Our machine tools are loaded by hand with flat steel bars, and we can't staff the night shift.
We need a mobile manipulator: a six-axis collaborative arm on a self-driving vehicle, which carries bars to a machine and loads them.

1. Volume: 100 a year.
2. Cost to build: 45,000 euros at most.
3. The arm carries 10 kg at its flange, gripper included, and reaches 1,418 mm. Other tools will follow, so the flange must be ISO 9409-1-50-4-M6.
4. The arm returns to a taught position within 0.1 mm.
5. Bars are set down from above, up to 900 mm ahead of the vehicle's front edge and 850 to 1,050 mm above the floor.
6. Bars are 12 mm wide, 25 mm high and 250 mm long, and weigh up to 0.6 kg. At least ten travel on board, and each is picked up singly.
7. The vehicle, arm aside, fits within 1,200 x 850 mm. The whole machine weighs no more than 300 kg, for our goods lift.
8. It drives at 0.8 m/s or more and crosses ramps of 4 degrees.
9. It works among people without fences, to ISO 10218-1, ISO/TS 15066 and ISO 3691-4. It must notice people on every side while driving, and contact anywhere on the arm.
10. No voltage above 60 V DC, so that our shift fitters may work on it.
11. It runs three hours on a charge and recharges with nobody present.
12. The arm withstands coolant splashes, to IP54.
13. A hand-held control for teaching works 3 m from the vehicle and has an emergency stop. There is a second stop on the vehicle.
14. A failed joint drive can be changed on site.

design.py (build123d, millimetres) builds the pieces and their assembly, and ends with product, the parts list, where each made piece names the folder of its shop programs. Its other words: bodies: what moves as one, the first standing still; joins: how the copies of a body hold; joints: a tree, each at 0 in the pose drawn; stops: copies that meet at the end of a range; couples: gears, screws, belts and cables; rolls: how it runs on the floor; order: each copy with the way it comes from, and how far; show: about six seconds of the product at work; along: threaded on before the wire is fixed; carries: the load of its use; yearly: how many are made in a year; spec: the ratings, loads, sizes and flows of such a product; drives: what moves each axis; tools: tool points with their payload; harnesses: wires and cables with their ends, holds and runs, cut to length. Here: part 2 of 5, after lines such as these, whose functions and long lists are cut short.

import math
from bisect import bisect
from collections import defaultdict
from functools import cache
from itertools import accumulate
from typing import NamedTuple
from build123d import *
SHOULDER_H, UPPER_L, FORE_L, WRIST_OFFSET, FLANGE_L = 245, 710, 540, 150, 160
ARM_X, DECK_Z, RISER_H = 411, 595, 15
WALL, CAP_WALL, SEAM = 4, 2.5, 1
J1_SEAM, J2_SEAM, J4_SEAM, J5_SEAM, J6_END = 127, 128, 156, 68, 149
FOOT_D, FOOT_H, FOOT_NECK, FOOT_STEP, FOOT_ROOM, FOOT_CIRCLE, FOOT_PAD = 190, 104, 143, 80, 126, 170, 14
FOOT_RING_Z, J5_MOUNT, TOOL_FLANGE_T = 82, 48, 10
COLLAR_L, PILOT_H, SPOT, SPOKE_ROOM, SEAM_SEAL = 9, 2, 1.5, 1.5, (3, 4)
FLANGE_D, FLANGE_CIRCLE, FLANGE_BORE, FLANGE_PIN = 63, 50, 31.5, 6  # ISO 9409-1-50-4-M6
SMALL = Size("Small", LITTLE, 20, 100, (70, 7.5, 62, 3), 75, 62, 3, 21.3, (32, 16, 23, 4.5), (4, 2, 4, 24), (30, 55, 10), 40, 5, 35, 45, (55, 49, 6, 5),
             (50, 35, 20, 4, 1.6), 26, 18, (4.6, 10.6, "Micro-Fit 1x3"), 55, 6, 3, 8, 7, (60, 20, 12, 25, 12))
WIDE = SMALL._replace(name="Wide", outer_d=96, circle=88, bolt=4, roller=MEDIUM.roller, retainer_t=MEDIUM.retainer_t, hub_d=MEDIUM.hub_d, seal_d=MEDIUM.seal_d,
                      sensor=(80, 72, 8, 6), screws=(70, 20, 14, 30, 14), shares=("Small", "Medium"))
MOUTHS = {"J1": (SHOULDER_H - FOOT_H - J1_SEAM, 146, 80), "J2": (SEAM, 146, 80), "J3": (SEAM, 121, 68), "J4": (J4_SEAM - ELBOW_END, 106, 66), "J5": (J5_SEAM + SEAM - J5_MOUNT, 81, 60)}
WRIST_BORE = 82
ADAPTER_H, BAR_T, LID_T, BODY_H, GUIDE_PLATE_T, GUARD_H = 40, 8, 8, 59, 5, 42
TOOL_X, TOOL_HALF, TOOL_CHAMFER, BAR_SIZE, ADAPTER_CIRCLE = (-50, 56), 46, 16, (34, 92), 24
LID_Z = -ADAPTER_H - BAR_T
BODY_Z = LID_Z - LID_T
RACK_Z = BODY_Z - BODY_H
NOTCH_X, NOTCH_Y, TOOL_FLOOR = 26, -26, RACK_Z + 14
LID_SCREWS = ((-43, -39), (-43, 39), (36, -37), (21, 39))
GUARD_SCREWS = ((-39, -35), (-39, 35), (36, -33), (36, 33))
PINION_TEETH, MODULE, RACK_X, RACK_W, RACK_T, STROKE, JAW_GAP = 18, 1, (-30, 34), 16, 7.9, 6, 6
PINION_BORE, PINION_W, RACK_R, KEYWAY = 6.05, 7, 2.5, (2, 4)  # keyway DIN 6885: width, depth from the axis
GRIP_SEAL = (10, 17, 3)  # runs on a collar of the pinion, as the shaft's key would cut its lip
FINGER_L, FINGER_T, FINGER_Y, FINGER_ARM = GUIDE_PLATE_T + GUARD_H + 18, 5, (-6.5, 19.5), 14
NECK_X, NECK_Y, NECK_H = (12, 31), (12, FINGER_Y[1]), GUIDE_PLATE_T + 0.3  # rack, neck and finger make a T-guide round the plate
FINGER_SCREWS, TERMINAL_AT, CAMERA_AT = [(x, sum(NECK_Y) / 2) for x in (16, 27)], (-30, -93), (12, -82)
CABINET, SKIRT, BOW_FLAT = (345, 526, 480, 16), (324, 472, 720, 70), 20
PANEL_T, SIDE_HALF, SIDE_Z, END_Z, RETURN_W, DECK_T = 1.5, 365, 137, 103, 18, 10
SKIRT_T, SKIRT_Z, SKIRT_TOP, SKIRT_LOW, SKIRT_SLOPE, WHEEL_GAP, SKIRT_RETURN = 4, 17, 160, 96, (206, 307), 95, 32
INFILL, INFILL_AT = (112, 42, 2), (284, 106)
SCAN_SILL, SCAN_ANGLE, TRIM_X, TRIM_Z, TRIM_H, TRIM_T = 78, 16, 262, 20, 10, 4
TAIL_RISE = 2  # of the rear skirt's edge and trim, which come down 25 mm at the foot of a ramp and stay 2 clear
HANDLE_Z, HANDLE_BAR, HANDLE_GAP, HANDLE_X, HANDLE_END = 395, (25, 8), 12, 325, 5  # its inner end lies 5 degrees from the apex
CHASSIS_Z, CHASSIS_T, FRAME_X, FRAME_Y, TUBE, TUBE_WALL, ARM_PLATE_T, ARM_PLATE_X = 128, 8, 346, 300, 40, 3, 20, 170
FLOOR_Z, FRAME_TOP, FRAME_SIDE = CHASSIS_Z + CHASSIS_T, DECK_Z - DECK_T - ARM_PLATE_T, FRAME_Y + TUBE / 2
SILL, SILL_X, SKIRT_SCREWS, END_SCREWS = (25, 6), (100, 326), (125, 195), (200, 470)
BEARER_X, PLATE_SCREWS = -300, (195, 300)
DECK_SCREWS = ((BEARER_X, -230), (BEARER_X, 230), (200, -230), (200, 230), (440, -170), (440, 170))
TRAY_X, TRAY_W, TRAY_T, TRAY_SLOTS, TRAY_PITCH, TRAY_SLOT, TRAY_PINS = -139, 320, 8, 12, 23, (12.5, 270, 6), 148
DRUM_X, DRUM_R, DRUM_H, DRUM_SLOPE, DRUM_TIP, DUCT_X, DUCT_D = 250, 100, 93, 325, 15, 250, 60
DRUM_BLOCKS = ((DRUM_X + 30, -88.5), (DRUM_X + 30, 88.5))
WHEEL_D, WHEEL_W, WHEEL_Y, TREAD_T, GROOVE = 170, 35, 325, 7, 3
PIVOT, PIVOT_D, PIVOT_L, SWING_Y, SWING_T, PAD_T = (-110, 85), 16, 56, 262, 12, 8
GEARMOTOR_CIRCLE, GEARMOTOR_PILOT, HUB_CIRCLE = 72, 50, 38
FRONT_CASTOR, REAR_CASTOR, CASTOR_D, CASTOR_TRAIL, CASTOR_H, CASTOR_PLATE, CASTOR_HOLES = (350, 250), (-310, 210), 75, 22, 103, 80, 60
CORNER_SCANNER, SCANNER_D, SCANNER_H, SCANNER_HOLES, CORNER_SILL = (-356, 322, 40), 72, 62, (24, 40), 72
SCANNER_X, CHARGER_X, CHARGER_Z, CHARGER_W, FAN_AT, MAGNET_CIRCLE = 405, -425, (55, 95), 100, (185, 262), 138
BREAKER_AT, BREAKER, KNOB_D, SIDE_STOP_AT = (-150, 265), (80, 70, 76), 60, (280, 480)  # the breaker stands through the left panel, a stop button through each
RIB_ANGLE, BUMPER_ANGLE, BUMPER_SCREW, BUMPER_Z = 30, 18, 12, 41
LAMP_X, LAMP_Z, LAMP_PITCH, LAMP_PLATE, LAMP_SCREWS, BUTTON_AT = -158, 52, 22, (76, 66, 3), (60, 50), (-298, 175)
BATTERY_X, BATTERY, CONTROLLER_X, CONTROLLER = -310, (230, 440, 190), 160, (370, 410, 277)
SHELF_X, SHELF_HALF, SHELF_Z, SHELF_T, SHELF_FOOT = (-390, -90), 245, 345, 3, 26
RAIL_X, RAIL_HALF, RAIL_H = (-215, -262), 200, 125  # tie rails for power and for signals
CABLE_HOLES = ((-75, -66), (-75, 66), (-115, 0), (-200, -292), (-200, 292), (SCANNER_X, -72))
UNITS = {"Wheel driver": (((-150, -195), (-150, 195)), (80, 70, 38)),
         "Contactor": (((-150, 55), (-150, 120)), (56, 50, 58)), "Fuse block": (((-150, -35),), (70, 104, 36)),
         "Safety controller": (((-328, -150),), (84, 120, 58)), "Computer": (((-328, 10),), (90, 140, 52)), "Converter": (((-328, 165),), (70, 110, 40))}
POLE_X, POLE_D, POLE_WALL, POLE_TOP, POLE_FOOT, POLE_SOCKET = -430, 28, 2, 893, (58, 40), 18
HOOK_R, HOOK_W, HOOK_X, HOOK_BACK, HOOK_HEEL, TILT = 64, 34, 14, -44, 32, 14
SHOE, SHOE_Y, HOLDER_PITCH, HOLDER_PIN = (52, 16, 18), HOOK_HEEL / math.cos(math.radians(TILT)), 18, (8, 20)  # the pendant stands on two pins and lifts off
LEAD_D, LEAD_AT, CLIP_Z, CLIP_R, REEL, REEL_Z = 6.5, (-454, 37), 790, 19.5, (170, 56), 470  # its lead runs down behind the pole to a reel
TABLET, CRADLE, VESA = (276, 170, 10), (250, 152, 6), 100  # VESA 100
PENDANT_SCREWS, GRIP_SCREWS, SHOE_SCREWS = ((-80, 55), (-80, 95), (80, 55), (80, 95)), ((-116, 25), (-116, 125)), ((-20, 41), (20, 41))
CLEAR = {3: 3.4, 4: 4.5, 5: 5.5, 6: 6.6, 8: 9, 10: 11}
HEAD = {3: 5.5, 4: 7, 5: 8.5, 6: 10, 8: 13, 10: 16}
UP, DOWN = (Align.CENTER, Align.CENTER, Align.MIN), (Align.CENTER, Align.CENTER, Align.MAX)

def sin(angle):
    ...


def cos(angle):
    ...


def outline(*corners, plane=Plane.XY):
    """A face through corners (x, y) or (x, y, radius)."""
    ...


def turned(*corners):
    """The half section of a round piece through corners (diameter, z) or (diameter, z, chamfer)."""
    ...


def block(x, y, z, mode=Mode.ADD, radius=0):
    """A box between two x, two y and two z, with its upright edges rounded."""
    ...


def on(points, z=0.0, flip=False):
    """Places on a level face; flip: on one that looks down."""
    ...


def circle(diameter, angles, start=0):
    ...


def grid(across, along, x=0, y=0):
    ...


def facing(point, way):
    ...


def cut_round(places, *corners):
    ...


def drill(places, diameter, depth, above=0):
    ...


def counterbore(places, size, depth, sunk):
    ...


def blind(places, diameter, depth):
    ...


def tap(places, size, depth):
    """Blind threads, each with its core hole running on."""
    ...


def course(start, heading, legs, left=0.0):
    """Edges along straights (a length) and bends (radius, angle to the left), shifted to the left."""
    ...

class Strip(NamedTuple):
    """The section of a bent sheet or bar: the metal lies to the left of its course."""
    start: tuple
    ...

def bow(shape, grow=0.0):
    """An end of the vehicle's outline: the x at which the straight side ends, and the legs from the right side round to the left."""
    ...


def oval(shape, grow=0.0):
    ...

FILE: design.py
@cache
def make_foot_ring(stock=0.0):
    """Hangs under the shoulder and carries the J1 seam seal, whose seat is bored after printing; z as in the foot."""
    top, bore = SHOULDER_H - J1_SEAM, MOUTHS["J1"][1]
    seat, lead, waist = bore + 0.04 - 2 * stock, bore + 0.6, (FOOT_RING_Z + top) / 2
    with BuildPart() as band:
        revolve(turned((lead, FOOT_RING_Z, 0.6), (151, FOOT_RING_Z), (153, waist - 0.6), (152, waist), (153.2, waist + 0.6), (156, top), (bore - 0.2, top),
                       (bore - 0.2, top + 4.5, 0.5), (142, top + 4.5), (142, FOOT_H + 6), (seat, FOOT_H + 6), (seat, FOOT_H + 2), (lead, FOOT_H + 1)), Axis.Z)
    return band.part


@cache
def make_forearm_ring(stock=0.0):
    """Covers the J4 gear and carries its seam seal, whose seat is bored after printing; z as in that drive."""
    top, bore, _ = MOUTHS["J4"]
    seat, room = WIDE.outer_d + 2 * SEAM_SEAL[0] + 0.04 - 2 * stock, WIDE.outer_d + 3
    with BuildPart() as band:
        revolve(turned((seat, SEAM), (108.5, SEAM), (118, top), (bore - 0.2, top), (bore - 0.2, top + 4.5, 0.5), (101, top + 4.5), (101, top - 2), (111, top - 7), (104, 8),
                       (room, 8), (room, SEAM + SEAM_SEAL[1]), (seat, SEAM + SEAM_SEAL[1])), Axis.Z)
    return band.part


@cache
def make_wrist_ring():
    """Closes the wrist round the tool flange; z = 0 on the wrist's end."""
    with BuildPart() as end:
        revolve(turned((WRIST_BORE - 4, -4.5), (WRIST_BORE - 0.05, -4.5, 0.5), (WRIST_BORE - 0.05, 0), (92, 0), (92, 3, 0.5), (FLANGE_D + 6, 3, 0.3), (FLANGE_D + 6, -1),
                       (FLANGE_D + 2, -1), (FLANGE_D + 2, -2), (WRIST_BORE - 4, -2)), Axis.Z)
    return end.part


@cache
def make_tool_flange():
    """ISO 9409-1-50-4-M6."""
    seat_d, top = SMALL.sensor[0] + 0.05, TOOL_FLANGE_T + PILOT_H
    with BuildPart() as flange:
        revolve(turned((FLANGE_BORE, 0, 0.5), (FLANGE_D, 0, 0.5), (FLANGE_D, top, 0.3), (seat_d, top, 0.3), (seat_d, TOOL_FLANGE_T), (SMALL.rim_d, TOOL_FLANGE_T),
                       (SMALL.rim_d, TOOL_FLANGE_T - SPOKE_ROOM), (FLANGE_BORE, TOOL_FLANGE_T - SPOKE_ROOM)), Axis.Z)
        drill(on(circle(FLANGE_CIRCLE, 4, 45), top), 6, top)
        drill(on(circle(FLANGE_CIRCLE, [0]), top), FLANGE_PIN + 0.02, top)
        counterbore(on(circle(SMALL.sensor[1], 8, 22.5), 0, True), 3, TOOL_FLANGE_T, 3.3)
        drill(on(circle(SMALL.sensor[1], 2, 90), TOOL_FLANGE_T), SMALL.bolt + 0.02, TOOL_FLANGE_T)
    return flange.part


# ================================================================ gripper
def tool_outline(z, inset=0.0):
    (x0, x1), y, c = (TOOL_X[0] + inset, TOOL_X[1] - inset), TOOL_HALF - inset, TOOL_CHAMFER - 0.6 * inset
    return outline((x0, -y, 2), (x1 - c, -y), (x1, c - y), (x1, y - c), (x1 - c, y), (x0, y, 2), plane=Plane.XY.offset(z))


def motor_room():
    return outline((-46, -32, 5.5), (-36, -32, 3), (-36, -42, 5.5), (21, -42, 5.5), (21, 32, 5.5), (11, 32, 3), (11, 42, 5.5), (-36, 42, 5.5), (-36, 32, 3), (-46, 32, 5.5))


def camera_notch():
    return outline((NOTCH_X, NOTCH_Y, 6), (70, NOTCH_Y), (70, 60), (NOTCH_X, 60))


def rack_ways():
    """A way for each rack, and the pinion's room between them."""
    near, far, x0, x1 = MODULE * (PINION_TEETH / 2 - 1) - 0.05, MODULE * (PINION_TEETH / 2 - 1) + RACK_W + 0.05, RACK_X[0], RACK_X[1] + STROKE
    half = ((11.5, near), (x1, near, 2.2), (x1, far, 2.2), (x0, far, 2.2), (x0, near, 2.2), (-11.5, near))
    return outline(*half, *[(-c[0], -c[1], *c[2:]) for c in half])


TERMINAL = Plane((TERMINAL_AT[0], -TOOL_HALF, TERMINAL_AT[1]), (1, 0, 0), (0, -1, 0)).location
GREASE_PORT = facing((2, -TOOL_HALF, RACK_Z + 5), (0, -1, 0))
CAMERA = Plane((NOTCH_X, *CAMERA_AT), (0, 1, 0), (1, 0, 0)).location


@cache
def make_tool_adapter():
    with BuildPart() as adapter:
        revolve(turned((28, 3), (FLANGE_BORE - 0.04, 3, 0.4), (FLANGE_BORE - 0.04, 0), (FLANGE_D, 0, 0.5), (FLANGE_D, -10), (34, -32), (34, -ADAPTER_H),
                       (15, -ADAPTER_H), (15, -28), (28, -12)), Axis.Z)
        counterbore(on(circle(FLANGE_CIRCLE, 4, 45), -ADAPTER_H, True), 6, ADAPTER_H, ADAPTER_H - 8)
        blind(on(circle(FLANGE_CIRCLE, [0])), FLANGE_PIN - 0.02, 7)
        tap(on(circle(ADAPTER_CIRCLE, 4), -ADAPTER_H, True), 4, 10)
    return adapter.part


@cache
def make_tool_bar():
    with BuildPart() as bar:
        with Locations((0, 0, LID_Z)):
            Box(*BAR_SIZE, BAR_T, align=UP)
        drill(on([(0, 0)], -ADAPTER_H), 15, BAR_T)
        drill(on(circle(ADAPTER_CIRCLE, 4), -ADAPTER_H), CLEAR[4], BAR_T)
    return bar.part


@cache
def make_gripper_lid():
    with BuildPart() as lid:
        extrude(tool_outline(BODY_Z, -2), LID_T)
        drill(on([(0, 0)], LID_Z), 9, LID_T)
        drill(on(circle(ADAPTER_CIRCLE, 4), LID_Z), CLEAR[4], LID_T)
        counterbore(on(LID_SCREWS, LID_Z), 4, LID_T, 4.3)
    return lid.part


@cache
def make_gripper_body():
    with BuildPart() as body:
        extrude(tool_outline(RACK_Z), BODY_H)
        extrude([Plane.XY.offset(TOOL_FLOOR) * face for face in (motor_room(), camera_notch())], BODY_H, mode=Mode.SUBTRACT)
        extrude(Plane.XY.offset(RACK_Z) * rack_ways(), RACK_T + 0.1, mode=Mode.SUBTRACT)
        drill(on([(0, 0)], TOOL_FLOOR), 12.1, 7)
        drill(on([(0, 0)], TOOL_FLOOR - 3), GRIP_SEAL[1], GRIP_SEAL[2] + 1)  # the seal's seat, bored from the racks' side
        drill(on(grid(0, 38), TOOL_FLOOR), 3, 7)
        tap(on(LID_SCREWS, BODY_Z) + on(GUARD_SCREWS, RACK_Z, True), 4, 10)
        drill([TERMINAL * Pos(6, 3), CAMERA], 16, 6)
        drill([GREASE_PORT], 5, 23)
    return body.part


@cache
def make_guide_plate():
    with BuildPart() as plate:
        extrude(tool_outline(RACK_Z - GUIDE_PLATE_T), GUIDE_PLATE_T)
        with Locations((0, 0, RACK_Z)), PolarLocations(0, 2), Locations(((sum(NECK_X) + STROKE) / 2, sum(NECK_Y) / 2)):
            Box(NECK_X[1] - NECK_X[0] + STROKE + 2, NECK_Y[1] - NECK_Y[0] + 0.6, GUIDE_PLATE_T, align=DOWN, mode=Mode.SUBTRACT)
        drill(on(GUARD_SCREWS, RACK_Z), CLEAR[4], GUIDE_PLATE_T)
    return plate.part


@cache
def make_finger_guard():
    top = RACK_Z - GUIDE_PLATE_T
    with BuildPart() as guard:
        extrude(tool_outline(top - GUARD_H), GUARD_H)
        extrude(tool_outline(top - GUARD_H, 2.5), GUARD_H - 3, mode=Mode.SUBTRACT)
        block((-38, 38), (-21, 21), (top - 3, top), Mode.SUBTRACT, 2)
        drill(on(GUARD_SCREWS, top), CLEAR[4], 3)
    return guard.part


@cache
def make_pinion():
    """Involute teeth, 20 degrees."""
    pitch_r = MODULE * PINION_TEETH / 2
    base_r, root_r, tip_r = pitch_r * cos(20), pitch_r - 1.25 * MODULE, pitch_r + MODULE
    involute = lambda r: math.degrees(math.sqrt((r / base_r) ** 2 - 1) - math.acos(base_r / r))
    half = lambda r: 90 / PINION_TEETH - 0.15 + involute(pitch_r) - involute(max(r, base_r))
    point = lambda r, a: (r * cos(a), r * sin(a))
    radii, step = [base_r + (tip_r - base_r) * k / 4 for k in range(5)], 360 / PINION_TEETH
    with BuildPart() as pinion:
        with BuildSketch():
            with BuildLine():
                for a in (k * step for k in range(PINION_TEETH)):
                    for side in (-1, 1):
                        Line(point(root_r, a + side * half(base_r)), point(base_r, a + side * half(base_r)))
                        Spline([point(r, a + side * half(r)) for r in radii])
                    ThreePointArc(point(tip_r, a - half(tip_r)), point(tip_r, a), point(tip_r, a + half(tip_r)))
                    ThreePointArc(point(root_r, a + half(base_r)), point(root_r, a + step / 2), point(root_r, a + step - half(base_r)))
            make_face()
        extrude(amount=PINION_W)
        Cylinder(GRIP_SEAL[0] / 2, PINION_W + GRIP_SEAL[2], align=UP)  # its collar runs in the seal; glue over the key shuts the keyway
        Hole(PINION_BORE / 2)
        block((0, KEYWAY[1]), (-KEYWAY[0] / 2, KEYWAY[0] / 2), (0, PINION_W + GRIP_SEAL[2]), Mode.SUBTRACT)
    return pinion.part


RACK_GAPS = [(k + 0.5) * math.pi * MODULE for k in range(-4, 3)]


@cache
def make_rack():
    """Drawn with the jaws shut."""
    line, lean = MODULE * PINION_TEETH / 2, math.tan(math.radians(20))
    half = lambda y: math.pi * MODULE / 4 + 0.025 - (y - line) * lean
    with BuildPart() as rack:
        block(RACK_X, (line - MODULE, line - MODULE + RACK_W), (0, RACK_T), radius=RACK_R)
        for x in RACK_GAPS:
            low, high = line - 1.1 * MODULE, line + 1.25 * MODULE
            extrude(outline((x - half(low), low), (x + half(low), low), (x + half(high), high), (x - half(high), high)), RACK_T, mode=Mode.SUBTRACT)
        drill(on(FINGER_SCREWS, RACK_T), 3, RACK_T)
    return rack.part


def finger_outline():
    face, back = JAW_GAP / 2, JAW_GAP / 2 + FINGER_T
    return outline((face, 0), (NECK_X[1], 0), (NECK_X[1], -FINGER_ARM), (back, -FINGER_ARM, 4.2), (back, 6 - FINGER_L), (back - 2, -FINGER_L), (face, -FINGER_L),
                   plane=Plane.XZ.offset(-FINGER_Y[1]))


@cache
def make_finger():
    """z = 0 on its rack."""
    with BuildPart() as finger:
        extrude(finger_outline(), FINGER_Y[1] - FINGER_Y[0])
        block((0, NECK_X[1]), FINGER_Y, (-NECK_H, 0), Mode.SUBTRACT)
        block(NECK_X, NECK_Y, (-NECK_H, 0))
        drill(on(FINGER_SCREWS), CLEAR[3], FINGER_ARM)
    return finger.part


@cache
def make_gripper_motor():
    with BuildPart() as motor:
        Cylinder(14, 22, align=UP)
        block((-5, 5), (-23, 23), (0, 3), radius=4)
        Cylinder(5.98, 3, align=DOWN)
        block((-9, -4.4), (-5, 5), (22, 23))
        drill(on([(0, 0)], -3, True), 6.2, 8)
        drill(on(grid(0, 38), 3), CLEAR[3], 3)
    return motor.part


@cache
def make_gripper_motor_shaft():
    with BuildPart() as shaft:
        Cylinder(3, 18, align=UP)
        block((0, 3.8), (-0.97, 0.97), (0.5, 6.5))
    return shaft.part


@cache
def make_camera():
    with BuildPart() as camera:
        revolve(turned((0, -8), (16, -8), (16, 0), (30, 0), (30, 16), (24, 24), (16, 24), (15, 22.5), (0, 23.5)), Axis.Z)
    return camera.part


@cache
def make_tool_terminal():
    with BuildPart() as terminal:
        block((-17, 17), (-16, 8), (0, 11), radius=1)
        block((-4, 16), (6, 12), (0, 1))
        with Locations((6, 3, 0)):
            Cylinder(7.95, 5, align=DOWN)
        with Locations(Plane((0, -16, 5.5), (1, 0, 0), (0, -1, 0))):
            with GridLocations(5, 0, 6, 1):
                Hole(1.5, 6)
    return terminal.part


# ================================================================ chassis and frame
SIDES = (-1, 1)
CASTORS = [(FRONT_CASTOR[0], side * FRONT_CASTOR[1]) for side in SIDES]
PIVOT_Y = SWING_Y - 22  # middle of the pivot tube
BLOCK_Y = [PIVOT_Y + k * (PIVOT_L / 2 + 2.1 + 8) for k in SIDES]
BATTERY_SCREWS, CONTROLLER_SCREWS = grid(BATTERY[0] + 40, 120, BATTERY_X), grid(240, CONTROLLER[1] + 24, CONTROLLER_X - 30)
SHELF_SCREWS, CROSS_SCREWS = grid(100, 2 * (SHELF_HALF + 18), -205), grid(0, 300, FRAME_X)


@cache
def make_chassis():
    with BuildPart() as plate:
        extrude(Plane.XY.offset(CHASSIS_Z) * oval(SKIRT, -SKIRT_T - 0.5), CHASSIS_T)
        for side in SIDES:
            block((-88, 88), sorted((side * 283, side * 350)), (CHASSIS_Z, FLOOR_Z), Mode.SUBTRACT, 8)
            drill(on([p for y in BLOCK_Y for p in grid(34, 0, PIVOT[0], side * y)], FLOOR_Z), 8, CHASSIS_T)
            drill(on(grid(50, 50, FAN_AT[0], side * FAN_AT[1]), FLOOR_Z), 4, CHASSIS_T)
            with BuildSketch(Plane.XY.offset(CHASSIS_Z)):
                with Locations((FAN_AT[0], side * FAN_AT[1])):
                    with GridLocations(0, 16, 1, 3):
                        SlotOverall(38, 8)
            extrude(amount=CHASSIS_T, mode=Mode.SUBTRACT)
        drill(on([p for x, y in CASTORS for p in grid(CASTOR_HOLES, CASTOR_HOLES, x, y)], FLOOR_Z), 6, CHASSIS_T)
        drill(on(BATTERY_SCREWS + CONTROLLER_SCREWS + SHELF_SCREWS + grid(0, 124, CHARGER_X), FLOOR_Z), 6, CHASSIS_T)
        drill(on(grid(*SCANNER_HOLES[::-1], SCANNER_X), FLOOR_Z), CLEAR[5], CHASSIS_T)
        drill(on(CABLE_HOLES, FLOOR_Z), 32, CHASSIS_T)
    return plate.part


def square_tube(length, stations, size):
    """Along z from 0. At each of the stations a screw bears on the +x wall; its head goes in through the other."""
    with BuildPart() as tube:
        with BuildSketch():
            RectangleRounded(TUBE, TUBE, 2 * TUBE_WALL)
            RectangleRounded(TUBE - 2 * TUBE_WALL, TUBE - 2 * TUBE_WALL, TUBE_WALL, mode=Mode.SUBTRACT)
        extrude(amount=length)
        for side, diameter in ((1, size + 1), (-1, HEAD[size] + 2)):
            drill([facing((side * TUBE / 2, 0, z), (side, 0, 0)) for z in stations], diameter, TUBE_WALL)
    return tube.part


@cache
def make_post():
    return square_tube(FRAME_TOP - TUBE - FLOOR_Z, [z - FLOOR_Z for z in END_SCREWS], 6)


@cache
def make_side_rail():
    return square_tube(2 * FRAME_X + TUBE, [FRAME_X + TUBE / 2 + x for x in (BEARER_X, *PLATE_SCREWS)], 8)


@cache
def make_cross_rail():
    return square_tube(2 * FRAME_Y - TUBE, [FRAME_Y - TUBE / 2 + y for _, y in CROSS_SCREWS], 8)


@cache
def make_sill():
    with BuildPart() as sill:
        block(SILL_X, (-SILL[1] / 2, SILL[1] / 2), (-SILL[0] / 2, SILL[0] / 2))
        drill([facing((x, 0, 0), (0, 1, 0)) for x in SKIRT_SCREWS], 5, SILL[1], SILL[1])
    return sill.part


@cache
def make_lug():
    """Welded on to take a panel's screw."""
    with BuildPart() as lug:
        Box(20, 20, CABINET[0] - PANEL_T - FRAME_SIDE, align=UP)
        Hole(3)
    return lug.part


@cache
def make_arm_plate():
    top = FRAME_TOP + ARM_PLATE_T
    with BuildPart() as plate:
        half = ((ARM_PLATE_X, FRAME_SIDE, 10), (385, FRAME_SIDE, 20), (475, 190, 60), (512, 60, 60))
        extrude(outline(*half, *[(x, -y, r) for x, y, r in half[::-1]], plane=Plane.XY.offset(FRAME_TOP)), ARM_PLATE_T)
        drill(on([(ARM_X + x, y) for x, y in circle(FOOT_CIRCLE, 4, 45)] + [p for x in PLATE_SCREWS for p in grid(0, 2 * FRAME_Y, x)] + CROSS_SCREWS, top), 8, ARM_PLATE_T)
        drill(on(DECK_SCREWS[2:], top), CLEAR[4], ARM_PLATE_T)
        drill(on(DRUM_BLOCKS, top), 20, ARM_PLATE_T)
        drill(on([(DUCT_X, 0)], top), DUCT_D, ARM_PLATE_T)
    return plate.part


@cache
def make_deck_bearer():
    with BuildPart() as bearer:
        Box(40, 2 * FRAME_SIDE, ARM_PLATE_T)
        drill(on(grid(0, 2 * FRAME_Y), ARM_PLATE_T / 2), 8, ARM_PLATE_T)
        drill(on([(0, y) for _, y in DECK_SCREWS[:2]], ARM_PLATE_T / 2), CLEAR[4], ARM_PLATE_T)
    return bearer.part


@cache
def make_riser():
    """Carries the arm's foot through the deck."""
    height = DECK_T + RISER_H
    with BuildPart() as riser:
        revolve(turned((FOOT_ROOM, 0, 0.5), (FOOT_D, 0, 0.5), (FOOT_D, height, 0.5), (FOOT_ROOM, height, 3)), Axis.Z)
        drill(on(circle(FOOT_CIRCLE, 4, 45), height), CLEAR[8], height)
        drill(on(circle(FOOT_CIRCLE, 2, 90), height), 7.98, height)
    return riser.part


# ================================================================ wheel drives; x and y of the flat pieces are the vehicle's x and z
SWING_TAIL, SWING_NOSE, SWING_TOP = REAR_CASTOR[0] - CASTOR_PLATE / 2, 36, CASTOR_H + PAD_T
TAIL = Vector(PIVOT[0] - SWING_TAIL, SWING_TOP - PIVOT[1])
SWING = math.degrees(math.asin((CHASSIS_Z - PIVOT[1]) / TAIL.length) - math.atan2(TAIL.Y, TAIL.X))


@cache
def make_swing_arm():
    """Its nose and its tail meet the chassis at the ends of the travel."""
    nose = PIVOT[1] + (CHASSIS_Z - PIVOT[1] - (SWING_NOSE - PIVOT[0]) * sin(SWING)) / cos(SWING)
    with BuildPart() as arm:
        extrude(outline((-140, 48, 30), (45, 48, 20), (45, 108), (SWING_NOSE, nose), (-SWING_NOSE, nose, 6), (-50, SWING_TOP, 6), (SWING_TAIL, SWING_TOP),
                        (SWING_TAIL, 82, 6), (-245, 82, 30), plane=Plane.XY.offset(-SWING_T / 2)), SWING_T)
        drill(on([(0, WHEEL_D / 2)], SWING_T / 2), GEARMOTOR_PILOT, SWING_T)
        drill(on([(x, y + WHEEL_D / 2) for x, y in circle(GEARMOTOR_CIRCLE, 4, 45)], SWING_T / 2), CLEAR[6], SWING_T)
        drill(on([PIVOT], SWING_T / 2), 28.3, SWING_T)
    return arm.part


@cache
def make_pivot_tube(bore=20):
    """The large chamfer is the groove of the outer weld, which is dressed flush."""
    with BuildPart() as tube:
        revolve(turned((bore, -PIVOT_L / 2, 0.5), (28, -PIVOT_L / 2, 0.5), (28, PIVOT_L / 2, 2), (bore, PIVOT_L / 2, 0.5)), Axis.Z)
    return tube.part


@cache
def make_pivot_bush():
    with BuildPart() as bush:
        revolve(turned((PIVOT_D + 0.06, -14), (20.03, -14), (20.03, 0), (26, 0), (26, 2), (PIVOT_D + 0.06, 2)), Axis.Z)
    return bush.part


@cache
def make_pivot_block():
    height = CHASSIS_Z - PIVOT[1]
    with BuildPart() as bracket:
        block((-25, 25), (-8, 8), (-14, height))
        drill([facing((0, 8, 0), (0, 1, 0))], PIVOT_D - 0.02, 16)
        drill(on(grid(34, 0), height), CLEAR[8], height + 14)
    return bracket.part


HUB_Z = WHEEL_Y - WHEEL_W - (SWING_Y - SWING_T / 2)  # from the gear motor's mounting face to the wheel


@cache
def make_gearmotor():
    """Planetary gear, motor, brake and encoder; z = 0 is the mounting face."""
    with BuildPart() as case:
        block((-32, 32), (-32, 32), (-75, 0), radius=6)
        block((-30, 30), (-30, 30), (-215, -75), radius=8)
        Cylinder(GEARMOTOR_PILOT / 2 - 0.2, 20, align=UP)
        with Locations(facing((-30, 0, -190), (-1, 0, 0)), facing((30, 0, -190), (1, 0, 0))):
            Cylinder(9, 4, align=UP)
        drill(on([(0, 0)], 20), 30.4, 30)
        drill(on(circle(GEARMOTOR_CIRCLE, 4, 45)), 6, 15)
    return case.part


@cache
def make_gearmotor_output():
    with BuildPart() as output:
        revolve(turned((0, -9), (30, -9), (30, 21), (48, 21), (48, HUB_Z), (19.96, HUB_Z), (19.96, HUB_Z + 4, 0.5), (0, HUB_Z + 4)), Axis.Z)
        drill(on(circle(HUB_CIRCLE, 4), HUB_Z), 6, HUB_Z - 21)
    return output.part


@cache
def make_wheel_hub():
    rim_d = WHEEL_D - 2 * TREAD_T
    with BuildPart() as hub:
        revolve(turned((20, 0, 0.5), (rim_d - 0.1, 0, 1), (rim_d - 0.1, WHEEL_W, 0.5), (rim_d - 6, WHEEL_W), (rim_d - 6, WHEEL_W - 2), (rim_d - 30, WHEEL_W - 2), (rim_d - 30, 10, 4), (20, 10)), Axis.Z)
        drill(on(circle(HUB_CIRCLE, 4), 10), CLEAR[6], 10)
        blind(on(circle(MAGNET_CIRCLE, 6), WHEEL_W - 2), 6.1, 3)
    return hub.part


@cache
def make_wheel_cap():
    """Lies in the hub's recess on six magnets, 40 N against its 3 N."""
    radius = WHEEL_D / 2 - TREAD_T - 3.3
    with BuildPart() as cap:
        Cylinder(radius, 2, align=UP)
        block((-4, 4), (radius - 1.5, radius), (0, 2), Mode.SUBTRACT)  # to prise it off
    return cap.part


@cache
def make_tyre():
    with BuildPart() as tyre:
        grooves = [(WHEEL_D - 2 * depth, WHEEL_W * k / 3 + side * GROOVE / 2) for k in (1, 2) for depth, side in ((0, -1), (GROOVE, -1), (GROOVE, 1), (0, 1))]
        revolve(turned((WHEEL_D - 2 * TREAD_T, 0), (WHEEL_D, 0, 1.5), *grooves, (WHEEL_D, WHEEL_W, 1.5), (WHEEL_D - 2 * TREAD_T, WHEEL_W)), Axis.Z)
    return tyre.part


CASTOR_AXLE, CASTOR_SCREWS = facing((-CASTOR_TRAIL, 0, CASTOR_D / 2 - CASTOR_H), (0, 1, 0)), grid(CASTOR_HOLES, CASTOR_HOLES)


@cache
def make_castor_spacer():
    with BuildPart() as spacer:
        Box(CASTOR_PLATE, CASTOR_PLATE, CHASSIS_Z - CASTOR_H, align=UP)
        with Locations(*CASTOR_SCREWS):
            Hole(CLEAR[6] / 2)
    return spacer.part


@cache
def make_castor_pad():
    """Welded to the swing arm's tail."""
    with BuildPart() as pad:
        Box(CASTOR_PLATE, 2 * (SWING_Y - REAR_CASTOR[1]) - SWING_T, PAD_T, align=UP)
        with Locations(*CASTOR_SCREWS):
            Hole(3)
    return pad.part


@cache
def make_castor_plate():
    with BuildPart() as plate:
        block((-CASTOR_PLATE / 2, CASTOR_PLATE / 2), (-CASTOR_PLATE / 2, CASTOR_PLATE / 2), (-4, 0), radius=7.5)
        revolve(turned((0, -4), (46, -4), (58, -7.8), (12, -7.8), (12, -15.7), (18, -15.7), (12, -18.5), (0, -18.5)), Axis.Z)
        drill(on(CASTOR_SCREWS), CLEAR[6], 4)
    return plate.part


@cache
def make_castor_fork():
    with BuildPart() as fork:
        extrude(outline((-32, -13), (32, -13), (32, -23), (-17, -80, 10), (-38, -70, 10), plane=Plane.XZ), 20.5, both=True)
        block((-70, 70), (-18, 18), (-100, -15.5), Mode.SUBTRACT)
        revolve(turned((0, -13), (64, -13), (59, -8), (0, -8)), Axis.Z)
        drill(on([(0, 0)]), 12.2, 16)
        with Locations(CASTOR_AXLE):
            Cylinder(5, 45)
    return fork.part


@cache
def make_castor_wheel():
    half = ((10.2, 17.8), (22, 17.8), (22, 8), (48, 8), (54, 16), (CASTOR_D, 16, 4))
    with BuildPart() as wheel:
        revolve(turned(*half, *[(c[0], -c[1], *c[2:]) for c in half[::-1]]), Axis.Z)
    return wheel.part


# ================================================================ cabinet
BEND_R = 2 * PANEL_T  # outside
END_X, END_FLANGE = FRAME_X + TUBE / 2, 60
END_STRIP = Strip((END_X, END_FLANGE - CABINET[0]), -90, (END_FLANGE - BEND_R, (BEND_R, 90), bow(CABINET)[0] - END_X - BEND_R, *bow(CABINET)[1],
                                                         bow(CABINET)[0] - END_X - BEND_R, (BEND_R, 90), END_FLANGE - BEND_R), PANEL_T)
SIDE_STRIP = Strip((-SIDE_HALF, RETURN_W - CABINET[0]), -90, (RETURN_W - BEND_R, (BEND_R, 90), 2 * (SIDE_HALF - BEND_R), (BEND_R, 90), RETURN_W - BEND_R), PANEL_T)
SIDE_FOOT, SIDE_EAR, LUG_X, EAR_X, STUB = 18, 24, FRAME_X - 4, 290, 5
FOOT_STRIP = Strip((-CABINET[0], SIDE_Z + STUB), -90, (STUB - BEND_R, (BEND_R, 90), SIDE_EAR - BEND_R), PANEL_T)
END_RELIEFS = ((END_Z, FLOOR_Z + 4), (FRAME_TOP - 4, DECK_Z))  # the flanges are cut back to stubs at chassis and arm plate
SKIRT_STRIP = Strip((WHEEL_GAP, SKIRT_RETURN - SKIRT[0]), -90, (SKIRT_RETURN - 8, (8, 90), bow(SKIRT)[0] - WHEEL_GAP - 8, *bow(SKIRT)[1],
                                                              bow(SKIRT)[0] - WHEEL_GAP - 8, (8, 90), SKIRT_RETURN - 8), SKIRT_T)
TRIM_STRIP = Strip((TRIM_X, -SKIRT[0] - TRIM_T - 0.05), 0, (bow(SKIRT)[0] - TRIM_X, *bow(SKIRT, TRIM_T + 0.05)[1], bow(SKIRT)[0] - TRIM_X), TRIM_T)
HANDLE_OUT = HANDLE_GAP + HANDLE_BAR[1]
HANDLE_BOW = bow(CABINET, HANDLE_OUT)[1]

HANDLE_STRIP = Strip((HANDLE_X, -CABINET[0] - HANDLE_OUT), 0, (bow(CABINET)[0] - HANDLE_X, *HANDLE_BOW[:2], (HANDLE_BOW[2][0], HANDLE_BOW[2][1] / 2 - HANDLE_END)), HANDLE_BAR[1])
DRUM_STRIP = Strip((ARM_X, DRUM_R), 180, (ARM_X - DRUM_X, (DRUM_R, 180), ARM_X - DRUM_X), PANEL_T)
DRUM_ANGLE, DRUM_APRON = math.degrees(math.atan2(DRUM_H - DRUM_TIP, ARM_X - DRUM_SLOPE)), 88


def backing(shape, wall, angle):
    """A flat bar that follows the inside of a bowed end, to this angle on both sides."""
    radius, tail = shape[2] - wall, 10
    start = (shape[1] - shape[2] + radius * cos(angle) - tail * sin(angle), -radius * sin(angle) - tail * cos(angle))
    return Strip(start, 90 - angle, (tail, (radius, 2 * angle), tail), HANDLE_BAR[1])


# The rib takes the handles' inner screws
RIB_STRIP, BUMPER_STRIP = backing(CABINET, PANEL_T + 0.12, RIB_ANGLE), backing(SKIRT, SKIRT_T + 0.12, BUMPER_ANGLE)


def handle_feet(side=-1, z=0.0):
    """Where a front handle stands on the side panel and on the end panel; z points out."""
    way = Vector(cos(HANDLE_END + 2), side * sin(HANDLE_END + 2))
    return [facing((LUG_X, side * CABINET[0], z), (0, side, 0)), facing(Vector(CABINET[1] - CABINET[2], 0, z) + way * CABINET[2], way)]


def bumper_screws(z):
    return [facing(Vector(SKIRT[1] - SKIRT[2], 0, z) + Vector(out) * SKIRT[2], out) for out in circle(2, (-BUMPER_SCREW, BUMPER_SCREW))]


def keyed_hole(place, depth):
    """For a stop button: 16 mm with the notch of IEC 60947-5-1, against turning."""
    drill([place], 16.2, depth)
    add(place * Solid.make_box(1.9, 10, depth, Plane((-0.95, 0, -depth))), mode=Mode.SUBTRACT)


SIDE_STOP = Plane((SIDE_STOP_AT[0], CABINET[0], SIDE_STOP_AT[1]), (-1, 0, 0), (0, 1, 0)).location
RIGHT_STOP = Plane((SIDE_STOP_AT[0], -CABINET[0], SIDE_STOP_AT[1]), (1, 0, 0), (0, -1, 0)).location
BREAKER_FACE = Plane((BREAKER_AT[0], SHELF_HALF, BREAKER_AT[1]), (-1, 0, 0), (0, 1, 0)).location
REEL_Y = LEAD_AT[1] + 10 - REEL[0] / 2
REEL_SCREWS, BREAKER_SCREWS = grid(REEL[1] + 16, 0, LEAD_AT[0], REEL_Y - 30), grid(BREAKER[0] + 12, 40)


def end_screws():
    return [facing((END_X + PANEL_T, side * FRAME_Y, z), (1, 0, 0)) for side in SIDES for z in END_SCREWS]


@cache
def make_deck():
    with BuildPart() as deck:
        extrude(Plane.XY.offset(DECK_Z - DECK_T) * oval(CABINET, -PANEL_T - 0.4), DECK_T)
        for i in SIDES:
            for k in SIDES:  # notches for the panels' flanges
                block(sorted((i * (SIDE_HALF - BEND_R), i * CABINET[1])), sorted((k * (CABINET[0] - STUB - 0.5), k * 360)), (DECK_Z - DECK_T, DECK_Z), Mode.SUBTRACT)
        drill(on([(ARM_X, 0)], DECK_Z), FOOT_D + 1, DECK_T)
        drill(on([(DUCT_X, 0)], DECK_Z), DUCT_D, DECK_T)
        drill(on([LEAD_AT], DECK_Z), 14, DECK_T)
        drill(on([(POLE_X + x, y) for x, y in circle(44, 3)], DECK_Z), CLEAR[5], DECK_T)
        drill(on(DRUM_BLOCKS, DECK_Z), CLEAR[6], DECK_T)
        drill(on(grid(0, 2 * TRAY_PINS, TRAY_X), DECK_Z), 5.98, DECK_T)
        tap(on([*DECK_SCREWS, *REEL_SCREWS], DECK_Z - DECK_T, True), 4, 6.5)
    return deck.part


@cache
def make_end_panel():
    with BuildPart() as panel:
        extrude(END_STRIP.face(Plane.XY.offset(END_Z)), DECK_Z - END_Z)
        for z in END_RELIEFS:
            block((END_X - 1, END_X + BEND_R), (STUB - CABINET[0], CABINET[0] - STUB), z, Mode.SUBTRACT)
        drill(end_screws(), 8.7, 3, 1)
        drill([handle_feet(side, HANDLE_Z)[1] for side in SIDES], 8.5, 3, 1)
    return panel.part


@cache
def make_panel_rib():
    with BuildPart() as rib:
        extrude(RIB_STRIP.face(), HANDLE_BAR[0] / 2, both=True)
        drill([handle_feet(side)[1] for side in SIDES], 6, 12)
    return rib.part


@cache
def make_bumper_bar():
    with BuildPart() as bar:
        extrude(BUMPER_STRIP.face(), HANDLE_BAR[0] / 2, both=True)
        drill(bumper_screws(3), 5, 16)
    return bar.part


@cache
def make_bumper_stay():
    with BuildPart() as stay:
        Box(*HANDLE_BAR[::-1], CHASSIS_Z - BUMPER_Z - HANDLE_BAR[0] / 2, align=DOWN)
    return stay.part


@cache
def make_side_panel(button):
    y, half = -CABINET[0], SIDE_HALF - BEND_R - 2
    with BuildPart() as panel:
        extrude(SIDE_STRIP.face(Plane.XY.offset(SIDE_Z + STUB)), DECK_Z - SIDE_Z - STUB)
        block((-400, 400), (y + STUB, 0), (DECK_Z - DECK_T - 2, DECK_Z), Mode.SUBTRACT)
        extrude(FOOT_STRIP.face(Plane.YZ), half, both=True)
        block((18 - EAR_X, EAR_X - 18), (y + SIDE_FOOT, y + 40), (SIDE_Z, SIDE_Z + PANEL_T), Mode.SUBTRACT)
        drill(on(grid(2 * EAR_X, 0, 0, -FRAME_SIDE - 10), SIDE_Z + PANEL_T), 7, PANEL_T)
        drill([facing((side * LUG_X, y, HANDLE_Z), (0, -1, 0)) for side in SIDES], 7, PANEL_T)
        if button:
            drill([facing((BUTTON_AT[0], y, BUTTON_AT[1]), (0, -1, 0))], 16.2, PANEL_T)
            keyed_hole(RIGHT_STOP, PANEL_T)
        else:
            keyed_hole(Rot(0, 0, 180) * SIDE_STOP, PANEL_T)
            drill([facing((-BREAKER_AT[0], y, BREAKER_AT[1]), (0, -1, 0))], KNOB_D + 4, PANEL_T)
    return panel.part


def skirt_screws():
    return [facing((x, side * SKIRT[0], FLOOR_Z + SILL[0] / 2), (0, side, 0)) for side in SIDES for x in SKIRT_SCREWS]


LAMP_FACE = Plane((-LAMP_X, SKIRT[0], LAMP_Z), (-1, 0, 0), (0, 1, 0)).location  # on the rear skirt, which is drawn facing forward
LAMP_SPOTS = [(0, k * LAMP_PITCH) for k in (1, 0, -1)]
TAIL_LIFT = Pos(TRIM_X, 0, TRIM_Z) * Rot(0, -TAIL_RISE, 0) * Pos(-TRIM_X, 0, -TRIM_Z)


def corner_window(side):
    """The opening round a rear scanner; its edges stand square to the sheet."""
    x, y, start = bow(SKIRT)[0], SKIRT[0] - SKIRT[3], -CORNER_SCANNER[0] - SCANNER_D / 2 - 4
    corners = ((start, y), (x, y), (x + 100 * cos(50), y + 100 * sin(50)), (start, y + 100))
    return outline(*[(u, side * v) for u, v in corners], plane=Plane.XY.offset(CORNER_SCANNER[2] - BRACKET_T - 0.5))


@cache
def make_skirt(lamps):
    centre, reach = SKIRT[1] - SKIRT[2], SKIRT[2] + 100
    with BuildPart() as skirt:
        extrude(SKIRT_STRIP.face(Plane.XY.offset(SKIRT_Z)), SKIRT_TOP - SKIRT_Z)
        extrude(outline((SKIRT_SLOPE[0], SKIRT_TOP), (SKIRT_SLOPE[1], SKIRT_LOW), (600, SKIRT_LOW), (600, SKIRT_TOP), plane=Plane.XZ), 400, both=True, mode=Mode.SUBTRACT)
        block((0, WHEEL_GAP + 12), (-400, 400), (CHASSIS_Z - 1, SKIRT_TOP), Mode.SUBTRACT)
        window = outline((centre, 0), *[(centre + reach * cos(SCAN_ANGLE), side * reach * sin(SCAN_ANGLE)) for side in SIDES], plane=Plane.XY.offset(SCAN_SILL))
        extrude(window, 50, mode=Mode.SUBTRACT)  # the scanner looks out over this sill
        drill(skirt_screws(), 6, SKIRT_T)
        if lamps:
            drill([LAMP_FACE * p for p in on(LAMP_SPOTS)], 16.2, SKIRT_T)
            drill([LAMP_FACE * p for p in on(grid(*LAMP_SCREWS))], CLEAR[5], SKIRT_T)
            add(TAIL_LIFT * Solid.make_box(600, 800, TRIM_Z, Plane((0, -400, 0))), mode=Mode.SUBTRACT)
            block((-CORNER_SCANNER[0], 600), (-400, 400), (CORNER_SILL, SKIRT_TOP), Mode.SUBTRACT)
            for side in SIDES:
                extrude(corner_window(side), SKIRT_TOP, mode=Mode.SUBTRACT)
            extrude(outline((centre, 0), *[(centre + reach, side * (CHARGER_W / 2 + 2) * reach / SKIRT[2]) for side in SIDES], plane=Plane.XY.offset(CHARGER_Z[0] - 2)),
                    50, mode=Mode.SUBTRACT)  # for the charge contacts
            drill(bumper_screws(BUMPER_Z + 3), 6, SKIRT_T + 1)
    return skirt.part


@cache
def make_skirt_infill():
    """Closes the dip in the skirt's upper edge beside each castor."""
    with BuildPart() as infill:
        Box(*INFILL, align=DOWN)
    return infill.part


@cache
def make_corner_infill():
    """The same at the rear, cut out over the scanner; x and y are the skirt's x and z."""
    (x0, z0), (_, z1) = grid(*INFILL[:2], *INFILL_AT)[:2]
    edge, tip, over = -CORNER_SCANNER[0] - SCANNER_D / 2 - 4, -CORNER_SCANNER[0] - BRACKET_W / 2 - 1, CORNER_SCANNER[2] + SCANNER_H + 2
    with BuildPart() as infill:
        extrude(outline((x0, z0), (edge, z0), (edge, over, 2), (tip, over), (tip, z1), (x0, z1)), INFILL[2] / 2, both=True)
    return infill.part


BRACKET_T, BRACKET_W, BRACKET_R = 5, 40, SCANNER_D / 2 + 11
BRACKET_STRIP = Strip((-SCANNER_D / 2 - 2, -BRACKET_T), 0, (SCANNER_D / 2 + 2 + BRACKET_R - 2 * BRACKET_T, (2 * BRACKET_T, 90), CHASSIS_Z - CORNER_SCANNER[2] - BRACKET_T), BRACKET_T)


@cache
def make_scanner_bracket():
    """Hangs from the chassis."""
    with BuildPart() as bracket:
        extrude(BRACKET_STRIP.face(Plane.YZ), BRACKET_W / 2, both=True)
        drill(on(grid(*SCANNER_HOLES)), CLEAR[5], BRACKET_T)
    return bracket.part


@cache
def make_trim():
    with BuildPart() as trim:
        extrude(TRIM_STRIP.face(Plane.XY.offset(TRIM_Z)), TRIM_H)
    return trim.part


@cache
def make_lamp_plate():
    with BuildPart() as plate:
        with BuildSketch():
            RectangleRounded(*LAMP_PLATE[:2], 2)
            with Locations(*LAMP_SPOTS):
                Circle(8.1, mode=Mode.SUBTRACT)
            with GridLocations(*LAMP_SCREWS, 2, 2):
                Circle(CLEAR[5] / 2, mode=Mode.SUBTRACT)
        extrude(amount=LAMP_PLATE[2])
    return plate.part


@cache
def make_handle():
    with BuildPart() as handle:
        extrude(HANDLE_STRIP.face(), HANDLE_BAR[0] / 2, both=True)
        cut_round([foot * Pos(0, 0, HANDLE_OUT) for foot in handle_feet()], (0, 1), (15.6, 1), (CLEAR[6], -3.5), (CLEAR[6], -10), (0, -10))
    return handle.part


@cache
def make_handle_spacer():
    with BuildPart() as spacer:
        revolve(turned((CLEAR[6], 0), (22, 0, 0.5), (22, HANDLE_GAP - 0.12, 0.5), (CLEAR[6], HANDLE_GAP - 0.12)), Axis.Z)
    return spacer.part


def tray_slots():
    return [outline(*[(x + (k - (TRAY_SLOTS - 1) / 2) * TRAY_PITCH, y, 5.5) for x, y in (grid(*TRAY_SLOT[:2])[i] for i in (0, 2, 3, 1))]) for k in range(TRAY_SLOTS)]


@cache
def make_tray():
    with BuildPart() as tray:
        block((-TRAY_W / 2, TRAY_W / 2), (-TRAY_W / 2, TRAY_W / 2), (0, TRAY_T), radius=3)
        extrude([Plane.XY.offset(TRAY_T) * slot for slot in tray_slots()], -TRAY_SLOT[2], mode=Mode.SUBTRACT)
        drill(on(grid(0, 2 * TRAY_PINS), TRAY_T), 6.2, TRAY_T)
    return tray.part


@cache
def make_drum_wall():
    """Covers the arm's plug and the duct through the deck; z = 0 on the deck."""
    with BuildPart() as wall:
        extrude(DRUM_STRIP.face(), DRUM_H)
        extrude(outline((DRUM_SLOPE, DRUM_H), (ARM_X, DRUM_TIP), (ARM_X, DRUM_H), plane=Plane.XZ), 200, both=True, mode=Mode.SUBTRACT)
    return wall.part


DRUM_BEND_X = DRUM_SLOPE - BEND_R * math.tan(math.radians(DRUM_ANGLE / 2))
DRUM_TOP = Strip((DRUM_X - DRUM_R, DRUM_H - PANEL_T), 0, (DRUM_BEND_X - DRUM_X + DRUM_R, (PANEL_T, -DRUM_ANGLE), DRUM_APRON), PANEL_T)
DRUM_CUT = ((DRUM_APRON + 1, -95.5), (68, -90, 30), (14, -34, 20), (14, 34, 20), (68, 90, 30), (DRUM_APRON + 1, 95.5))  # round the foot, down the apron


@cache
def make_drum_top():
    inside = DRUM_R - PANEL_T - 0.1
    apron = course(*DRUM_TOP[:3])[-1]
    with BuildPart() as top:
        extrude(DRUM_TOP.face(Plane.XZ), inside, both=True)
        extrude(Face(Wire(course((ARM_X, inside), 180, (ARM_X - DRUM_X, (inside, 180)) * 2))), DRUM_H, dir=(0, 0, 1), mode=Mode.INTERSECT)
        slope = Plane(((apron @ 0).X, 0, (apron @ 0).Y), (cos(DRUM_ANGLE), 0, -sin(DRUM_ANGLE)), (sin(DRUM_ANGLE), 0, cos(DRUM_ANGLE)))
        extrude(outline(*DRUM_CUT, plane=slope), 2 * PANEL_T, both=True, mode=Mode.SUBTRACT)
    return top.part


# ================================================================ pole and pendant
CRADLE_FACE = Plane((HOOK_BACK, 0, 0), (0, 1, 0), (cos(TILT), 0, -sin(TILT))).offset(-0.3).location  # the pendant's frame, from the top of the pole
HOLDER_PINS = [facing((side * HOLDER_PITCH / 2, SHOE_Y, SHOE[2] / 2), (0, 1, 0)) for side in SIDES]


@cache
def make_pole_foot():
    diameter, height = POLE_FOOT
    with BuildPart() as foot:
        revolve(turned((22, 0), (diameter, 0), (diameter, 14), (35, height), (POLE_D + 0.1, height, 0.5), (POLE_D + 0.1, 5), (22, 5)), Axis.Z)
        tap(on(circle(44, 3), 0, True), 5, 11.5)
    return foot.part


@cache
def make_pole():
    with BuildPart() as pole:
        Cylinder(POLE_D / 2, POLE_TOP + POLE_SOCKET - DECK_Z - 5, align=UP)
        Hole(POLE_D / 2 - POLE_WALL)
    return pole.part


def hook_outline():
    """The C that holds the pendant, on a ledge of its heel."""
    heel = (HOOK_BACK + HOOK_HEEL * math.tan(math.radians(TILT)), HOOK_HEEL)
    ledge = (heel[0] + 22 * cos(TILT), heel[1] - 22 * sin(TILT))
    with BuildSketch() as hook:
        with BuildLine():
            Polyline((HOOK_X + 4, HOOK_HEEL), ledge, heel, (HOOK_BACK, 0), (HOOK_X + 4, 0))
            ThreePointArc((HOOK_X + 4, 0), (HOOK_X + HOOK_R, 60), (40, 116))
            Polyline((40, 116), (8, 2 * HOOK_R), (2, 117), (36, 104))
            ThreePointArc((36, 104), (60, 68), (HOOK_X + 4, HOOK_HEEL))
        make_face()
        fillet(hook.vertices().sort_by_distance(ledge)[0], 8)
    return hook.face()


@cache
def make_cradle_hook():
    with BuildPart() as hook:
        extrude(Plane.XZ * hook_outline(), HOOK_W / 2, both=True)
        drill(on([(0, 0)], 0, True), POLE_D + 0.1, POLE_SOCKET)
        blind([CRADLE_FACE * pin for pin in HOLDER_PINS], HOLDER_PIN[0] - 0.02, HOLDER_PIN[1] / 2 + 1)
    return hook.part


@cache
def make_pendant_shoe():
    with BuildPart() as shoe:
        block((-SHOE[0] / 2, SHOE[0] / 2), (SHOE_Y, SHOE_Y + SHOE[1]), (0, SHOE[2]))
        cut_round(HOLDER_PINS, (0, 0), (HOLDER_PIN[0] + 2.2, 0), (HOLDER_PIN[0] + 0.2, 1), (HOLDER_PIN[0] + 0.2, SHOE[1]), (0, SHOE[1]))
        tap(on(SHOE_SCREWS, 0, True), 4, 10)
    return shoe.part


VESA_SCREWS = grid(VESA, VESA, 0, 75)


@cache
def make_cradle_plate():
    width, height, thickness = CRADLE
    with BuildPart() as plate:
        block((-width / 2, width / 2), (0, height), (-thickness, 0), radius=4)
        block((110, 172), (54, 102), (-thickness, 0), radius=3)  # a fork that takes a blow on the stop button
        block((143, 180), (64, 92), (-thickness, 0), Mode.SUBTRACT, 3)
        block((-14, 14), (84, 100), (-thickness, 0), Mode.SUBTRACT, 3)  # for the tablet's socket
        drill(on(VESA_SCREWS), CLEAR[4], thickness)
        drill(on(PENDANT_SCREWS + GRIP_SCREWS), 3, thickness)
        cut_round(on(SHOE_SCREWS, -thickness, True), (0, 0), (9.2, 0), (CLEAR[4], -2.35), (CLEAR[4], -thickness), (0, -thickness))
    return plate.part


STOP_FACE, SWITCH_FACE = Location((158, 78, -12), (180, 0, 0)), Plane((-162, 78, 8), (0, 1, 0), (-1, 0, 0)).location
GLAND_FACE, POD_BACK = Plane((-45, 69, 43), (0, 1, 0), (-1, 0, 0)).location, Pos(158, 78, 34.5)


@cache
def make_pendant_housing():
    """Hub, spine and the pod for the stop button; open toward the cradle plate."""
    with BuildPart() as housing:
        extrude(outline((56, 0), (108, 0), (108, 36, 6), (92, 56, 6), (56, 56, 6), plane=Plane.YZ), 45, both=True)
        block((-122, 140), (62, 88), (0, 16))
        extrude(outline((50, 0), (108, 0), (108, 34, 3), (70, 34, 18), (50, 16, 6), plane=Plane.YZ.offset(108)), 68)
        block((140, 176), (50, 108), (-12, 0))
        for x in (-80, 80):
            block((x - 6, x + 6), (50, 100), (0, 2.5), radius=3)
        extrude(outline((58.5, 0), (105.5, 0), (105.5, 35), (91, 53.5), (58.5, 53.5, 4), plane=Plane.YZ), 42.5, both=True, mode=Mode.SUBTRACT)
        block((-122, 142), (64.5, 85.5), (0, 13.5), Mode.SUBTRACT)
        extrude(outline((52.5, 0), (105.5, 0), (105.5, 31.5), (72, 31.5, 15), (52.5, 14), plane=Plane.YZ.offset(110.5)), 63, mode=Mode.SUBTRACT)
        block((139, 173.5), (52.5, 105.5), (-CRADLE[2] - 0.3, 0), Mode.SUBTRACT)
        block((144, 172), (64, 92), (-9, 0), Mode.SUBTRACT)
        block((3, 6), (58, 78), (29, 35))  # tie post
        with Locations(POD_BACK):
            Cylinder(16, 10, align=DOWN)
        drill([POD_BACK], 26, 10)  # the ring nut and its tubular key go in here
        drill([GLAND_FACE], 12.2, 2.5)
        keyed_hole(STOP_FACE, 3)
        drill(on(PENDANT_SCREWS, 2.5), CLEAR[3], 2.5)
    return housing.part


@cache
def make_pendant_grip():
    with BuildPart() as grip:
        extrude(outline((4, -18, 6), (148, -18, 6), (148, 26, 8), (4, 26, 8), plane=Plane.YZ.offset(-162)), 40)
        block((-139, -120), (0, 160), (-20, 0), Mode.SUBTRACT)  # round the tablet's edge
        for x, y in GRIP_SCREWS:
            block((x - 8, x + 5), (y - 6, y + 6), (0, 2.5), radius=2)
        block((-159, -124.5), (12, 140), (0, 23), Mode.SUBTRACT)
        block((-159, -141.5), (12, 140), (-15, 0), Mode.SUBTRACT)
        block((-125, -121), (64.5, 85.5), (0, 13.5), Mode.SUBTRACT)
        drill([SWITCH_FACE], 14, 3)
        drill(on(GRIP_SCREWS, 2.5), CLEAR[3], 2.5)
    return grip.part


STRAP = Strip((-140, 126), 0, (14, (16, -75), 30, (20, 75), 38.4), 7)


@cache
def make_hand_strap():
    """A rubber bow from the grip to the hub."""
    with BuildPart() as strap:
        extrude(STRAP.face(Plane.XY.offset(26)), 6)
    return strap.part


@cache
def make_tablet():
    width, height, thickness = TABLET
    with BuildPart() as tablet:
        block((-width / 2, width / 2), (0, height), (-thickness, 0), radius=14)
        block((14 - width / 2, width / 2 - 14), (12, height - 12), (-thickness, 0.3 - thickness), Mode.SUBTRACT)
        block((-6, 6), (89.5, 94.5), (0, 3))
        drill(on(VESA_SCREWS), 4, 7.5)
    return tablet.part


@cache
def make_enabling_switch():
    with BuildPart() as switch:
        block((-52, 52), (-12, 12), (0, 3), radius=10)
        block((-6, 30), (-11, 5), (3, 7), radius=3)
        Cylinder(6.9, 6, align=DOWN)
    return switch.part


@cache
def make_cable_gland():
    with BuildPart() as gland:
        revolve(turned((0, -8), (12, -8), (12, 0), (17, 0), (17, 5), (15, 5), (15, 7), (17, 7), (17, 16), (11, 21), (0, 21)), Axis.Z)
        Hole(LEAD_D / 2)
    return gland.part


@cache
def make_lead_clip():
    """Bonded round the pole."""
    with BuildPart() as clip:
        with BuildSketch():
            Circle(POLE_D / 2 + 2)
            with Locations((CLIP_R, 0)):
                Circle(LEAD_D / 2 + 1.6)
                Circle(LEAD_D / 2, mode=Mode.SUBTRACT)
                Rectangle(LEAD_D, LEAD_D - 1.5, align=(Align.MIN, Align.CENTER), mode=Mode.SUBTRACT)
            Circle(POLE_D / 2 + 0.1, mode=Mode.SUBTRACT)
        extrude(amount=6, both=True)
    return clip.part


@cache
def make_hole_plug():
    with BuildPart() as plug:
        revolve(turned((0, 1.5), (30, 1.5, 1), (30, 0), (26.6, 0), (26.6, -6, 0.6), (23, -6), (23, 0), (0, 0)), Axis.Z)
    return plug.part


@cache
def make_stop_button():
    with BuildPart() as button:
        revolve(turned((0, -22), (16, -22), (16, 0), (24, 0), (24, 4), (16, 4), (16, 9), (29, 10), (29, 17), (20, 20), (0, 20.5)), Axis.Z)
        block((-0.8, 0.8), (7, 9.7), (-1.4, 0))
    return button.part


# ================================================================ bought electrics
@cache
def make_panel_lamp():
    """Lamps and the reset button, for a 16 mm hole."""
    with BuildPart() as lamp:
        revolve(turned((0, -24), (16, -24), (16, 0), (20, 0), (20, 2), (13, 4), (0, 4.5)), Axis.Z)
    return lamp.part


@cache
def make_nut(size, flats, height):
    with BuildPart() as nut:
        with BuildSketch():
            RegularPolygon(flats / 2, 6, major_radius=False)
            Circle(size / 2, mode=Mode.SUBTRACT)
        extrude(amount=height)
    return nut.part


def unit_screws(unit):
    return grid(UNITS[unit][1][0] + 12, 0)


UNIT_SCREWS = [(x + u, y + v) for unit, (spots, _) in UNITS.items() for x, y in spots for u, v in unit_screws(unit)]
RAIL_SCREWS = [p for x in RAIL_X for p in grid(0, 2 * (RAIL_HALF + 18), x)]


def hat(half, z, height):
    """A hat section across the vehicle, standing on z."""
    inside, outside = SHELF_T, 2 * SHELF_T
    leg = height - 2 * outside
    return Strip((-half - SHELF_FOOT, z), 0, (SHELF_FOOT - inside, (outside, 90), leg, (inside, -90), 2 * (half - outside), (inside, -90), leg, (outside, 90), SHELF_FOOT - inside), SHELF_T)


SHELF_STRIP, RAIL_STRIP, RAIL_W = hat(SHELF_HALF, FLOOR_Z, SHELF_Z - FLOOR_Z), hat(RAIL_HALF, 0, RAIL_H), 14


@cache
def make_shelf():
    """Bridges the battery."""
    with BuildPart() as shelf:
        extrude(SHELF_STRIP.face(Plane.YZ.offset(SHELF_X[0])), SHELF_X[1] - SHELF_X[0])
        drill(on(UNIT_SCREWS + RAIL_SCREWS, SHELF_Z), 3, SHELF_T)
        drill([BREAKER_FACE * place for place in on(BREAKER_SCREWS)], 3, SHELF_T)
        drill(on(SHELF_SCREWS, FLOOR_Z + SHELF_T), 7, SHELF_T)
    return shelf.part


@cache
def make_tie_rail():
    with BuildPart() as rail:
        extrude(RAIL_STRIP.face(Plane.YZ), RAIL_W / 2, both=True)
        drill(on([(0, y) for _, y in RAIL_SCREWS[:2]], SHELF_T), 3.6, SHELF_T)
    return rail.part


# Sockets on top of the shelf's units: x, y, plug
SOCKETS = {
    "Wheel driver": {"power": (-24, 14, "XT30 2"), "control": (-24, -16, "JST XH 4"), "motor": (22, 0, "M17")},
    "Contactor": {"main": (8, 0, "XT90 2"), "coil": (-18, 0, "JST XH 2")},
    "Fuse block": {"in": (-18, -34, "XT90 2"), "loop": (16, 34, "XT90 2"), "arm": (16, 0, "XT60 2"), "right": (16, -34, "XT30 2"), "left": (-18, 34, "XT30 2"), "logic": (-18, 0, "XT30 2")},
    "Safety controller": {"power": (26, 44, "JST VH 2"), "outputs": (26, 8, "Micro-Fit 2x6"), "panel": (26, -34, "Micro-Fit 2x4"),
                          "front": (-2, -40, "M12 8"), "right": (-30, -40, "M12 8"), "left": (-30, -4, "M12 8"), "stop": (0, 14, "Micro-Fit 2x2"), "net": (-24, 38, "RJ45")},
    "Computer": {"power": (30, 44, "JST VH 2"), "can": (30, -10, "JST XH 4"), "safety": (-24, -40, "RJ45"), "arm": (-4, 20, "RJ45"),
                 "front": (4, -48, "RJ45"), "right": (-30, -6, "RJ45"), "left": (-30, 48, "RJ45")},
    "Converter": {"in": (20, 30, "XT30 2"), "out": (20, -30, "Micro-Fit 2x2"), "fans": (-22, 0, "JST XH 4")},
}
